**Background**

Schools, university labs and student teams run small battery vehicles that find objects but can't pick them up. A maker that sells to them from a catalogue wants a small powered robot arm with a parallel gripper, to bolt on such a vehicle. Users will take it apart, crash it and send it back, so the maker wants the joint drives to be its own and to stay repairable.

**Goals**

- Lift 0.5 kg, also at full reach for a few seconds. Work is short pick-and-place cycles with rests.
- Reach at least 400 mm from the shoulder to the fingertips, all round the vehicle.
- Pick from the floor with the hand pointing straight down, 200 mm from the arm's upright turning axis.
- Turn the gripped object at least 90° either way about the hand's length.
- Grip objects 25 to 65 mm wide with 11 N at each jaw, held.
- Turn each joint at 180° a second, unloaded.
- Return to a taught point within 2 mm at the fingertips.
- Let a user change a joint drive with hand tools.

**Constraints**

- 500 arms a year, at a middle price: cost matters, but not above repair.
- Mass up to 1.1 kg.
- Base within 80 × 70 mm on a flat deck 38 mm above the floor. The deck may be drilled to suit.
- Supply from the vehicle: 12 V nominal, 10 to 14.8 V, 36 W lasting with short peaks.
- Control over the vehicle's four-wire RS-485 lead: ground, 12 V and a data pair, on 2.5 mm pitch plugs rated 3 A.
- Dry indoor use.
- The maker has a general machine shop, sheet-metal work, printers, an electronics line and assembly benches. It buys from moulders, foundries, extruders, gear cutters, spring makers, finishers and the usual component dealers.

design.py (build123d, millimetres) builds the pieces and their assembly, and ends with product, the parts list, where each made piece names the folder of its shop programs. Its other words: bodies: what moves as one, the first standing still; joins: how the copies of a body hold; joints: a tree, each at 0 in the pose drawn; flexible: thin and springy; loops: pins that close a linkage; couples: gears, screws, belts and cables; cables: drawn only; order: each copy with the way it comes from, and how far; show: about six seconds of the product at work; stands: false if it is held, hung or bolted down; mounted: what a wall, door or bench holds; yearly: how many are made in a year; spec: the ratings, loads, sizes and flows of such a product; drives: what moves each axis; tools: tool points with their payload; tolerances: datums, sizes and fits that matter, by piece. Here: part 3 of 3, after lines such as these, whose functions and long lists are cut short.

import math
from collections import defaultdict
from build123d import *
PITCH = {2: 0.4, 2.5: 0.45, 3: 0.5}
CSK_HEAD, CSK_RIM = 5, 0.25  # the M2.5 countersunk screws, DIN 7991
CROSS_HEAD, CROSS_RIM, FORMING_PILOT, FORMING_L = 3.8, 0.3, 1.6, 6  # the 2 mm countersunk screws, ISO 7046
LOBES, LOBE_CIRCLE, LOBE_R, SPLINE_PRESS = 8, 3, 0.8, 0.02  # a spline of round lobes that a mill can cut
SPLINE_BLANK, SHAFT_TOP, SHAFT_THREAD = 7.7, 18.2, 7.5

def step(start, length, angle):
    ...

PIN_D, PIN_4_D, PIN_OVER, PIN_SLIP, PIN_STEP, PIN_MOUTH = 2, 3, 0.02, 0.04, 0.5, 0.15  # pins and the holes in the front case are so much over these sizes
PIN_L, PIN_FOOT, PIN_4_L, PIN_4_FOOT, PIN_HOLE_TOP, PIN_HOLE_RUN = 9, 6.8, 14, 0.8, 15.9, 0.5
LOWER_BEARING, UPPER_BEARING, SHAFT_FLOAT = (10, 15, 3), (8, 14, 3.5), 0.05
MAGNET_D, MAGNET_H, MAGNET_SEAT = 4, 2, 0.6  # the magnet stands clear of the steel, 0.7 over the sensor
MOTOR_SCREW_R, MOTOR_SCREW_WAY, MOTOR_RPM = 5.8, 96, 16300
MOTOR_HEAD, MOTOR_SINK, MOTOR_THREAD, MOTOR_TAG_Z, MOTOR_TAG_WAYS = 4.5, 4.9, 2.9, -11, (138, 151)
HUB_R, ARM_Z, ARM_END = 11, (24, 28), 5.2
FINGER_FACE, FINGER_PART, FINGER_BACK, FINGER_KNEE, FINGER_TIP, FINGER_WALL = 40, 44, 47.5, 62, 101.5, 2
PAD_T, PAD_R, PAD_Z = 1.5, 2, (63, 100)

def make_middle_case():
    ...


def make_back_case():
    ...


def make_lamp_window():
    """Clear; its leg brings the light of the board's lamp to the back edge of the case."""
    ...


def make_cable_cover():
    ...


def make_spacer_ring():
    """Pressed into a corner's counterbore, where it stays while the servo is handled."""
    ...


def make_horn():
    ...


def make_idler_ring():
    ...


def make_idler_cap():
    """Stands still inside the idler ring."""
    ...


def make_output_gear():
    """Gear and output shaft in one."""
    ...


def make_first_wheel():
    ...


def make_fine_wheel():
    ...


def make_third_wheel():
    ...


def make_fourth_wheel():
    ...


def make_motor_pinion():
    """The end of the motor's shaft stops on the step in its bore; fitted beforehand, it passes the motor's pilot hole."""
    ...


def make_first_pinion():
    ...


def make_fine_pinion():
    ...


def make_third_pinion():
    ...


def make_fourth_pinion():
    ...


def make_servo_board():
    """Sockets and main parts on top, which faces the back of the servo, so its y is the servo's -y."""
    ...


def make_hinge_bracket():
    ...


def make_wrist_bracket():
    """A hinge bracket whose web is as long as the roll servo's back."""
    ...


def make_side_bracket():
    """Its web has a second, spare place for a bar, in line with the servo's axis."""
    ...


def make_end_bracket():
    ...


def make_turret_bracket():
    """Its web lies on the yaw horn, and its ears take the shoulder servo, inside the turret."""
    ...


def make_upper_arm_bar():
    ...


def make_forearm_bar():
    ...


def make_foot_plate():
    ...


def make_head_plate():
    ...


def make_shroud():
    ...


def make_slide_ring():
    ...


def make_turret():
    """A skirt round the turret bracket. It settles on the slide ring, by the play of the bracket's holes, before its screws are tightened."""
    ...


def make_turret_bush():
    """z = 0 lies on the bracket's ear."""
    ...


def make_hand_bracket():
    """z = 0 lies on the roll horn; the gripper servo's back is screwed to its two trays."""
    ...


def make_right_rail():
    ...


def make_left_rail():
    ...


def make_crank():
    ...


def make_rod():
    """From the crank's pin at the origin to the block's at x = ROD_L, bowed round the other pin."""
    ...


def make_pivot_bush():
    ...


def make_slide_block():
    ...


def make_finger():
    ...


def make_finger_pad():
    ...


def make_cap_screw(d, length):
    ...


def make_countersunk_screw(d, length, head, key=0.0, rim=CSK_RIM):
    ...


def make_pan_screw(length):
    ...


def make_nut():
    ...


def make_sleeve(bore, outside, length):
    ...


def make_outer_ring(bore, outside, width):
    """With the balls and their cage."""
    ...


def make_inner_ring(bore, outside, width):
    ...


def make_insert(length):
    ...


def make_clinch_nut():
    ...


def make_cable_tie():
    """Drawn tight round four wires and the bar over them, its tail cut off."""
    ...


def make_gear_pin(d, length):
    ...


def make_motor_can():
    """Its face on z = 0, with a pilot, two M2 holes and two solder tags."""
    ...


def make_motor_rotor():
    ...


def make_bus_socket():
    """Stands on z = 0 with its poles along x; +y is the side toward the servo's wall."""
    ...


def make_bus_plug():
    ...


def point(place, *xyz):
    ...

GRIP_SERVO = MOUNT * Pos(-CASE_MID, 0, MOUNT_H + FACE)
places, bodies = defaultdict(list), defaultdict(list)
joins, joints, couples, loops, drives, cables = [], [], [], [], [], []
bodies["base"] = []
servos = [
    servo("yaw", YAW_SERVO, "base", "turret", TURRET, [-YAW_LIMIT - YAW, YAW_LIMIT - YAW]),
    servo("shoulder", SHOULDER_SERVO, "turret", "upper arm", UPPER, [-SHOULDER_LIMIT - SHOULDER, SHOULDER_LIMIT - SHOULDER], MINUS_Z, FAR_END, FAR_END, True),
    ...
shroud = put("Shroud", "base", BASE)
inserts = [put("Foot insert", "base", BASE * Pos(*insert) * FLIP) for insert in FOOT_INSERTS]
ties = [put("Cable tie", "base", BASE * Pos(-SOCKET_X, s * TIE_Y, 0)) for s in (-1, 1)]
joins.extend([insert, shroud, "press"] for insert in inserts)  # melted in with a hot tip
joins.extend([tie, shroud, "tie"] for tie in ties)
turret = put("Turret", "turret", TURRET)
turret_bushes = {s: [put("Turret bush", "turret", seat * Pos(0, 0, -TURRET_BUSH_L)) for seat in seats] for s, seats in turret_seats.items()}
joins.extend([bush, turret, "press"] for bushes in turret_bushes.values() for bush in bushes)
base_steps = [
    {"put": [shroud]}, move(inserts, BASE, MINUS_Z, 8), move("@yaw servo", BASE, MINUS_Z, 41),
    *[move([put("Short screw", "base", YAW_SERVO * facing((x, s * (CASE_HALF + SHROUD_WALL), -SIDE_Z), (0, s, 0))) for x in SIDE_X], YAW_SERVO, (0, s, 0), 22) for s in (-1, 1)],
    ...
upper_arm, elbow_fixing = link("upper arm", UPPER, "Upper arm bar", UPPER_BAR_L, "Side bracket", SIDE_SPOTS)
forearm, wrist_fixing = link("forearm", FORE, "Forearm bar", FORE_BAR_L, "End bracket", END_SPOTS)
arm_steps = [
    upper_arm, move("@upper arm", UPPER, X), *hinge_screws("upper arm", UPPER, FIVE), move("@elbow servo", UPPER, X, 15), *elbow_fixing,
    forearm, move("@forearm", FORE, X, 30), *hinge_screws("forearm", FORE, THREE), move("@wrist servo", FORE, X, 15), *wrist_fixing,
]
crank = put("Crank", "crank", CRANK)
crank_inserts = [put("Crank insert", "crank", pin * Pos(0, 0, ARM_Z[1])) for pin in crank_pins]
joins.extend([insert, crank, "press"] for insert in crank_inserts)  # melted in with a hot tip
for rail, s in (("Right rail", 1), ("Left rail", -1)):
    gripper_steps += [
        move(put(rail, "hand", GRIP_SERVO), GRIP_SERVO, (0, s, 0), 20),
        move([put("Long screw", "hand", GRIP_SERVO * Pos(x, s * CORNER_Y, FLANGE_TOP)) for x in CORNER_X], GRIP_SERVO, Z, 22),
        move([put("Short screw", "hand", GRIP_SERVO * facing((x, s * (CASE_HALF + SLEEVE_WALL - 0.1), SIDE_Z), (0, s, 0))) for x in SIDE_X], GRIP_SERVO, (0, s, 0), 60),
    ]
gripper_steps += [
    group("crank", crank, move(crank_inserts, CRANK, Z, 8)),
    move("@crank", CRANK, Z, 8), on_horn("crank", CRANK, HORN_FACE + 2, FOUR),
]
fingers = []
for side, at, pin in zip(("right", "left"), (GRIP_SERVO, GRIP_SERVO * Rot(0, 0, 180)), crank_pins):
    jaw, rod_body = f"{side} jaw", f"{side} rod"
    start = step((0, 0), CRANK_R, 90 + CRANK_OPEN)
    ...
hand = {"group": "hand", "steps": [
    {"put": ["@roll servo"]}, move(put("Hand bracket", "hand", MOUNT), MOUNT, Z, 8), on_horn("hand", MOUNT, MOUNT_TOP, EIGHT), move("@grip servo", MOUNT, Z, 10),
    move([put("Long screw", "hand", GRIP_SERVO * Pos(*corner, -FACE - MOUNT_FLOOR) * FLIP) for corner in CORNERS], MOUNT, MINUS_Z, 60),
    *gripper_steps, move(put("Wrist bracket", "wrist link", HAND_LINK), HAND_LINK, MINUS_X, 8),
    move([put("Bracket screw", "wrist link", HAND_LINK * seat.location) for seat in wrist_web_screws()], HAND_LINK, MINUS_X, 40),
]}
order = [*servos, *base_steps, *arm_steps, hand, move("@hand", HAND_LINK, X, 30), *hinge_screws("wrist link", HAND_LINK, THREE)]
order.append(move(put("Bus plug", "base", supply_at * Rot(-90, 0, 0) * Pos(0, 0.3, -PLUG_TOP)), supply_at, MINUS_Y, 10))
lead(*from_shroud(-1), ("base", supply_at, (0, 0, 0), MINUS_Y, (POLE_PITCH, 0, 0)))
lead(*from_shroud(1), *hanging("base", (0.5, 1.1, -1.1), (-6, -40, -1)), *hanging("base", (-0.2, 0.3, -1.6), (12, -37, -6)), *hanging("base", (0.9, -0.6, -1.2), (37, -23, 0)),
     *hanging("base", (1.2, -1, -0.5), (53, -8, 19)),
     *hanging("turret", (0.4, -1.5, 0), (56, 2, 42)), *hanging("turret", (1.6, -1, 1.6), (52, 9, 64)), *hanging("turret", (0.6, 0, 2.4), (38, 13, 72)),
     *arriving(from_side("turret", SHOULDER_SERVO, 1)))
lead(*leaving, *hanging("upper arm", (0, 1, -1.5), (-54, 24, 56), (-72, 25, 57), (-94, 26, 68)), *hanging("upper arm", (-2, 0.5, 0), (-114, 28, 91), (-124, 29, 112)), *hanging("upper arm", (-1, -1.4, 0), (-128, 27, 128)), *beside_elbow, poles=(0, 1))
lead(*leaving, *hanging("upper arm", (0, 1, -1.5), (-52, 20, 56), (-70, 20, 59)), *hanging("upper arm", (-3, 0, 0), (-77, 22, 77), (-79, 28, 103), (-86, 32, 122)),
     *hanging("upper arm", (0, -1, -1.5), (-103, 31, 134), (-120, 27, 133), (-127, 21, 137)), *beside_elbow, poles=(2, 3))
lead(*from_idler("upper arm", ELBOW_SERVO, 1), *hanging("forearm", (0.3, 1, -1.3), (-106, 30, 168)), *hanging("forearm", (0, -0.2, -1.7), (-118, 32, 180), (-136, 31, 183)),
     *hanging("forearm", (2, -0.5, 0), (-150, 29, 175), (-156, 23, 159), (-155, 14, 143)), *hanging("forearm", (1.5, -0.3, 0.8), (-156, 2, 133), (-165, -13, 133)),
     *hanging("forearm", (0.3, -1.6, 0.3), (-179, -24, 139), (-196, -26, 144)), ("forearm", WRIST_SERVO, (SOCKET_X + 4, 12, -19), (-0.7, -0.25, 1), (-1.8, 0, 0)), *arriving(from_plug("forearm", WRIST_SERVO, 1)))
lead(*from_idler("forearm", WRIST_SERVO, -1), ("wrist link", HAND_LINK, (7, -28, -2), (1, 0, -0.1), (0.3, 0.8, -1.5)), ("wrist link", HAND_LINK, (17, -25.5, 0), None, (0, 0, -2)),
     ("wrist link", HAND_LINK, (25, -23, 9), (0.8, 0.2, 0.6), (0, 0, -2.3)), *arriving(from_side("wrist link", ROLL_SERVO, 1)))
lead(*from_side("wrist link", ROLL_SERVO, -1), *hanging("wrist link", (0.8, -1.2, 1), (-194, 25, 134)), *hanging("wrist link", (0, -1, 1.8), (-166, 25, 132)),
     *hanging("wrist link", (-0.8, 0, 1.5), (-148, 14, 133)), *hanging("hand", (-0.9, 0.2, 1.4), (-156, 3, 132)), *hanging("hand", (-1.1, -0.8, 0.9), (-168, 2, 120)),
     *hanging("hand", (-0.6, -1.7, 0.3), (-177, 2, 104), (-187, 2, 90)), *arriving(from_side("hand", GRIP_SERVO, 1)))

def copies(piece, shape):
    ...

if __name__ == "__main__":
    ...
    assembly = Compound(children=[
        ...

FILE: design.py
        *copies("Middle case", make_middle_case()),  # Middle case
        *copies("Back case", make_back_case()),  # Back case
        *copies("Cable cover", make_cable_cover()),  # Cable cover
        *copies("Lamp window", make_lamp_window()),  # Lamp window
        *copies("Idler cap", make_idler_cap()),  # Idler cap
        *copies("Spacer ring", make_spacer_ring()),  # Spacer ring
        *copies("Horn", make_horn()),  # Horn
        *copies("Idler ring", make_idler_ring()),  # Idler ring
        *copies("Output gear", make_output_gear()),  # Output gear
        *copies("Fourth wheel", make_fourth_wheel()),  # Fourth wheel
        *copies("Third wheel", make_third_wheel()),  # Third wheel
        *copies("Fine wheel", make_fine_wheel()),  # Fine wheel
        *copies("First wheel", make_first_wheel()),  # First wheel
        *copies("Fourth pinion", make_fourth_pinion()),  # Fourth pinion
        *copies("Third pinion", make_third_pinion()),  # Third pinion
        *copies("Fine pinion", make_fine_pinion()),  # Fine pinion
        *copies("First pinion", make_first_pinion()),  # First pinion
        *copies("Motor pinion", make_motor_pinion()),  # Motor pinion
        *copies("Servo board", make_servo_board()),  # Servo board
        *copies("Hinge bracket", make_hinge_bracket()),  # Hinge bracket
        *copies("Wrist bracket", make_wrist_bracket()),  # Wrist bracket
        *copies("Side bracket", make_side_bracket()),  # Side bracket
        *copies("End bracket", make_end_bracket()),  # End bracket
        *copies("Turret bracket", make_turret_bracket()),  # Turret bracket
        *copies("Upper arm bar", make_upper_arm_bar()),  # Upper arm bar
        *copies("Forearm bar", make_forearm_bar()),  # Forearm bar
        *copies("Foot plate", make_foot_plate()),  # Foot plate
        *copies("Head plate", make_head_plate()),  # Head plate
        *copies("Shroud", make_shroud()),  # Shroud
        *copies("Turret", make_turret()),  # Turret
        *copies("Turret bush", make_turret_bush()),  # Turret bush
        *copies("Slide ring", make_slide_ring()),  # Slide ring
        *copies("Hand bracket", make_hand_bracket()),  # Hand bracket
        *copies("Right rail", make_right_rail()),  # Right rail
        *copies("Left rail", make_left_rail()),  # Left rail
        *copies("Crank", make_crank()),  # Crank
        *copies("Rod", make_rod()),  # Rod
        *copies("Pivot bush", make_pivot_bush()),  # Pivot bush
        *copies("Slide block", make_slide_block()),  # Slide block
        *copies("Finger", make_finger()),  # Finger
        *copies("Finger pad", make_finger_pad()),  # Finger pad
        *copies("Motor can", make_motor_can()),  # Motor can
        *copies("Motor rotor", make_motor_rotor()),  # Motor rotor
        *copies("Upper bearing outer ring", make_outer_ring(*UPPER_BEARING)),  # Upper bearing outer ring
        *copies("Upper bearing inner ring", make_inner_ring(*UPPER_BEARING)),  # Upper bearing inner ring
        *copies("Lower bearing outer ring", make_outer_ring(*LOWER_BEARING)),  # Lower bearing outer ring
        *copies("Lower bearing inner ring", make_inner_ring(*LOWER_BEARING)),  # Lower bearing inner ring
        *copies("Gear pin", make_gear_pin(PIN_D, PIN_L)),  # Gear pin
        *copies("Fourth pin", make_gear_pin(PIN_4_D, PIN_4_L)),  # Fourth pin
        *copies("Encoder magnet", make_sleeve(0, MAGNET_D, MAGNET_H)),  # Encoder magnet
        *copies("Thrust washer", make_sleeve(9, 18, 0.25)),  # Thrust washer
        *copies("Bus socket", make_bus_socket()),  # Bus socket
        *copies("Bus plug", make_bus_plug()),  # Bus plug
        *copies("Case screw", make_cap_screw(2.5, 10)),  # Case screw
        *copies("Horn screw", make_cap_screw(2.5, 8)),  # Horn screw
        *copies("Link screw", make_cap_screw(2.5, 8)),  # Link screw
        *copies("Short screw", make_cap_screw(2.5, 5)),  # Short screw
        *copies("Plate screw", make_cap_screw(2.5, 6)),  # Plate screw
        *copies("Long screw", make_cap_screw(2.5, 16)),  # Long screw
        *copies("Flange screw", make_cap_screw(2, 5)),  # Flange screw
        *copies("Board screw", make_cap_screw(2, 3)),  # Board screw
        *copies("Pivot screw", make_cap_screw(3, 10)),  # Pivot screw
        *copies("Finger screw", make_cap_screw(3, 8)),  # Finger screw
        *copies("Nut", make_nut()),  # Nut
        *copies("Pan screw", make_pan_screw(10)),  # Pan screw
        *copies("Motor screw", make_countersunk_screw(2, 4, MOTOR_HEAD, 1.3, 0)),  # Motor screw
        *copies("Foot insert", make_insert(5)),  # Foot insert
        *copies("Crank insert", make_insert(ARM_Z[1] - ARM_Z[0])),  # Crank insert
        *copies("Clinch nut", make_clinch_nut()),  # Clinch nut
        *copies("Cable tie", make_cable_tie()),  # Cable tie
        *copies("Bar screw", make_countersunk_screw(2.5, 10, CSK_HEAD, 1.5)),  # Bar screw
        *copies("Bracket screw", make_countersunk_screw(2.5, 14, CSK_HEAD, 1.5)),  # Bracket screw
        *copies("Turret screw", make_countersunk_screw(2.5, 18, CSK_HEAD, 1.5)),  # Turret screw
        *copies("Cover screw", make_countersunk_screw(2, 12, CROSS_HEAD, rim=CROSS_RIM)),  # Cover screw
        *copies("Idler screw", make_countersunk_screw(2, FORMING_L, CROSS_HEAD, rim=0)),  # Idler screw
    ])


def made(name, material, finish, **more):
    return {name: {"folder": name.lower().replace(" ", "_"), "material": material, "finish": finish, **more}}


def thread(d, start, end, male=False, pitch=None):
    return {"male": male, "d": d, "pitch": pitch or PITCH[d], "from": list(start), "to": list(end)}


def bright(size):
    return {"bought": size, "finish": "zinc steel"}


def locked(size):
    """A patch, since liquid thread lock would crack the printed pieces."""
    return bright(f"{size} with nylon patch")


def lobe_faces(grow):
    return {"features": [{"at": [*step((0, 0), LOBE_CIRCLE + LOBE_R + grow, k * 360 / LOBES), SHAFT_TOP - 1], "position": 0.03} for k in range(LOBES)]}


def countersunk(length):
    return {"bought": f"countersunk socket screw M2.5x{length}, head 5 x 1.5, with nylon patch", "material": "stainless steel", "finish": "steel", "threads": [thread(2.5, (0, 0, -1.5), (0, 0, -length), True)]}


def ring(number, size, grams):
    return {"bought": f"ball bearing {number}, {size[0]} x {size[1]} x {size[2]}", "material": "bearing steel", "finish": "steel", "grams": grams}


def dowel(d, length):
    return {"bought": f"hardened and ground dowel pin {d} x {length}, {PIN_OVER} oversize, steel", "material": "hardened steel", "finish": "steel", "grams": round(0.0062 * d**2 * length, 2)}


ALUMINIUM, SHEET, GEAR_STEEL = "aluminium 6061-T6", "aluminium 5052-H32", "case-hardening steel 16MnCr5"
ANODISED, BLACK = "black anodised", "#1c1c1c plastic"
MOTOR = "coreless DC motor 17 x 22, 9 V, 3.1 A and 16 mN m at stall, 16300 rpm, with suppression capacitor"

product = {
    "name": "Six-servo robot arm with parallel gripper",
    "yearly": 500,
    "pieces": {
        **made("Front case", ALUMINIUM, ANODISED), **made("Middle case", ALUMINIUM, ANODISED),
        **made("Back case", "PA6-GF30", BLACK), **made("Cable cover", "PA6-GF30", BLACK), **made("Lamp window", "PC", "clear"),
        **made("Idler cap", "acetal (POM)", BLACK), **made("Spacer ring", "acetal (POM)", BLACK),
        **made("Horn", ALUMINIUM, "aluminium"), **made("Idler ring", ALUMINIUM, "aluminium"),
        **made("Output gear", GEAR_STEEL, "steel"), **made("Fourth wheel", GEAR_STEEL, "steel"), **made("Third wheel", GEAR_STEEL, "steel"), **made("Fine wheel", GEAR_STEEL, "steel"),
        **made("First wheel", GEAR_STEEL, "steel"), **made("Fourth pinion", GEAR_STEEL, "steel"), **made("Third pinion", GEAR_STEEL, "steel"),
        **made("Fine pinion", GEAR_STEEL, "steel"), **made("First pinion", GEAR_STEEL, "steel"), **made("Motor pinion", GEAR_STEEL, "steel"),
        **made("Servo board", "FR4", "green plastic"),
        **made("Hinge bracket", SHEET, ANODISED), **made("Wrist bracket", SHEET, ANODISED),
        **made("Side bracket", SHEET, ANODISED), **made("End bracket", SHEET, ANODISED),
        **made("Turret bracket", SHEET, ANODISED), **made("Turret bush", ALUMINIUM, ANODISED),
        **made("Upper arm bar", "aluminium 6063-T6", ANODISED), **made("Forearm bar", "aluminium 6063-T6", ANODISED),
        **made("Foot plate", ALUMINIUM, ANODISED), **made("Head plate", ALUMINIUM, ANODISED),
        **made("Shroud", "PETG", BLACK), **made("Turret", "PETG", BLACK), **made("Slide ring", "PTFE", "white plastic"),
        **made("Hand bracket", "PA6-GF30", BLACK), **made("Right rail", "PA6-GF30", BLACK), **made("Left rail", "PA6-GF30", BLACK),
        **made("Crank", "PA6-GF30", BLACK), **made("Rod", "PA6-GF30", BLACK), **made("Pivot bush", "acetal (POM)", BLACK),
        **made("Slide block", "acetal (POM)", BLACK), **made("Finger", "PA6-GF30", BLACK), **made("Finger pad", "rubber", "black rubber"),
        "Motor can": {"bought": MOTOR, "material": "steel", "finish": "nickel", "grams": 19, "threads": [thread(2, (s * MOTOR_SCREW_R, 0, 0), (s * MOTOR_SCREW_R, 0, -MOTOR_THREAD)) for s in (-1, 1)]},
        "Motor rotor": {"bought": MOTOR, "material": "copper", "finish": "copper", "grams": 3},
        "Upper bearing outer ring": ring("MR148", UPPER_BEARING, 1.2), "Upper bearing inner ring": ring("MR148", UPPER_BEARING, 0.5),
        "Lower bearing outer ring": ring(6700, LOWER_BEARING, 0.9), "Lower bearing inner ring": ring(6700, LOWER_BEARING, 0.5),
        "Gear pin": dowel(PIN_D, PIN_L), "Fourth pin": dowel(PIN_4_D, PIN_4_L),
        "Encoder magnet": {"bought": "NdFeB disc magnet 4 x 2, N35, magnetised across its diameter", "material": "NdFeB", "finish": "nickel", "grams": 0.19},
        "Thrust washer": {"bought": "PTFE thrust washer 9 x 18 x 0.25", "material": "PTFE", "finish": "white plastic", "grams": 0.1},
        "Bus socket": {"bought": "JST B4B-EH-A socket, 4 poles, 2.5 mm, 3 A", "material": "nylon", "finish": "white plastic", "grams": 0.25},
        "Bus plug": {"bought": "JST EHR-4 plug, 4 poles, 2.5 mm, 3 A", "material": "nylon", "finish": "white plastic", "grams": 0.3},
        "Case screw": locked("ISO4762 M2.5x10"), "Horn screw": locked("ISO4762 M2.5x8"), "Link screw": locked("ISO4762 M2.5x8"),
        "Short screw": locked("ISO4762 M2.5x5"), "Plate screw": locked("ISO4762 M2.5x6"), "Long screw": locked("ISO4762 M2.5x16"),
        "Flange screw": locked("ISO4762 M2x5"), "Board screw": locked("ISO4762 M2x3"),
        "Pivot screw": locked("ISO4762 M3x10"), "Finger screw": locked("ISO4762 M3x8"), "Nut": bright("ISO4032 M3"),
        "Pan screw": {"bought": "ISO7045 M2x10 with nylon patch", "finish": "blackened steel"}, "Motor screw": locked("ISO10642 M2x4"),

        "Foot insert": {"bought": "INSERT M3x5"}, "Crank insert": {"bought": "INSERT M3x4"},
        "Clinch nut": bright("CLINCH M2.5"), "Cable tie": {"bought": "cable tie 2.5 x 100, nylon, 80 N", "material": "pa66", "finish": "black plastic", "grams": 0.1, "flexible": True},
        "Bar screw": countersunk(10), "Bracket screw": countersunk(14), "Turret screw": countersunk(18),
        "Cover screw": {"bought": "countersunk cross screw M2x12, head 3.8 x 1.2, with nylon patch", "material": "steel", "finish": "blackened steel", "threads": [thread(2, (0, 0, -1.2), (0, 0, -12), True)]},
        "Idler screw": {"bought": "thread-forming countersunk screw for plastics 2 x 6", "material": "steel", "finish": "blackened steel", "threads": [thread(2, (0, 0, -0.9), (0, 0, -FORMING_L), True, -0.7)]},
    },
    "bodies": dict(bodies),
    "joins": joins,
    "joints": joints,
    "couples": couples,
    "loops": loops,
    "drives": drives,
    "tools": [{"on": fingers[0], "at": point(GRIP_SERVO, 0, FINGER_FACE, sum(PAD_Z) / 2), "payload_kg": 0.5}],
    # The one rail is 12 V (10 to 14.8) from the vehicle's battery through its switch and a 3 A time-lag fuse, which the plugs' 3 A call for
    # A motor, wound for 9 V, takes 0.61 A at its lasting torque and 3.1 A at its peak; the controller holds it to that and to 46 rpm at the horn. The bridges chop with slow decay, so the rail gives only the windings' loss:
    # 0.8 A for the empty arm stretched out, 3.1 A for the seconds with the payload there; the fuse lets these and a start pass, and opens when several motors jam.
    # The rail runs with the RS-485 pair (up to 4.5 Mbit/s) from socket to socket: vehicle, yaw, shoulder, elbow, wrist, roll, grip.
    # On each servo's board a regulator gives 3.3 V, 40 mA to controller, clock, transceiver and angle sensor; a gate driver switches two half bridges (5.8 A)
    # that feed the motor by two wires, and short it as a brake at rest or in a reset. A shunt reads the current, which the controller limits, and a thermistor the case's heat.
    # There is no holding brake, fan or stop button on the arm.
    "cables": cables,
    "order": order,
    "show": [
        {"move": {"shoulder": 25, "elbow": 30}, "seconds": 0.8},
        {"move": {"shoulder": 70, "elbow": 110, "wrist": 130, "yaw": -50}, "seconds": 1.4},
        {"move": {"shoulder": 90, "elbow": 105, "wrist": 160, "roll": 90}, "seconds": 1},
        {"move": {"grip": 100}, "seconds": 0.7},
        {"move": {"shoulder": 60, "elbow": 105, "wrist": 130, "yaw": 60, "roll": 0}, "seconds": 1.3},
        {"move": {"grip": 0}, "seconds": 0.6},
        {"move": {"shoulder": 0, "elbow": 0, "wrist": 0, "yaw": 0}, "seconds": 1.4},
    ],
    "tolerances": {"Horn": lobe_faces(0), "Output gear": lobe_faces(SPLINE_PRESS / 2)},
    "stands": False,
    "mounted": [shroud],
    "spec": {
        "grams": 890, "volts": 12, "watts": 36,
        # 11 N a jaw hold the payload three times over on rubber; the drive's lasting torque is in N mm
        "work": [{"drive": "grip", "by": "motor", "out": "right jaw", "travel": 29, "newtons": 11, "rated": 820}],
        "loads": [{"joint": "shoulder", "newton_metres": 4.1}, *[{"on": finger, "newtons": 2.5, "way": [0, 0, -1]} for finger in fingers]],
    },
}
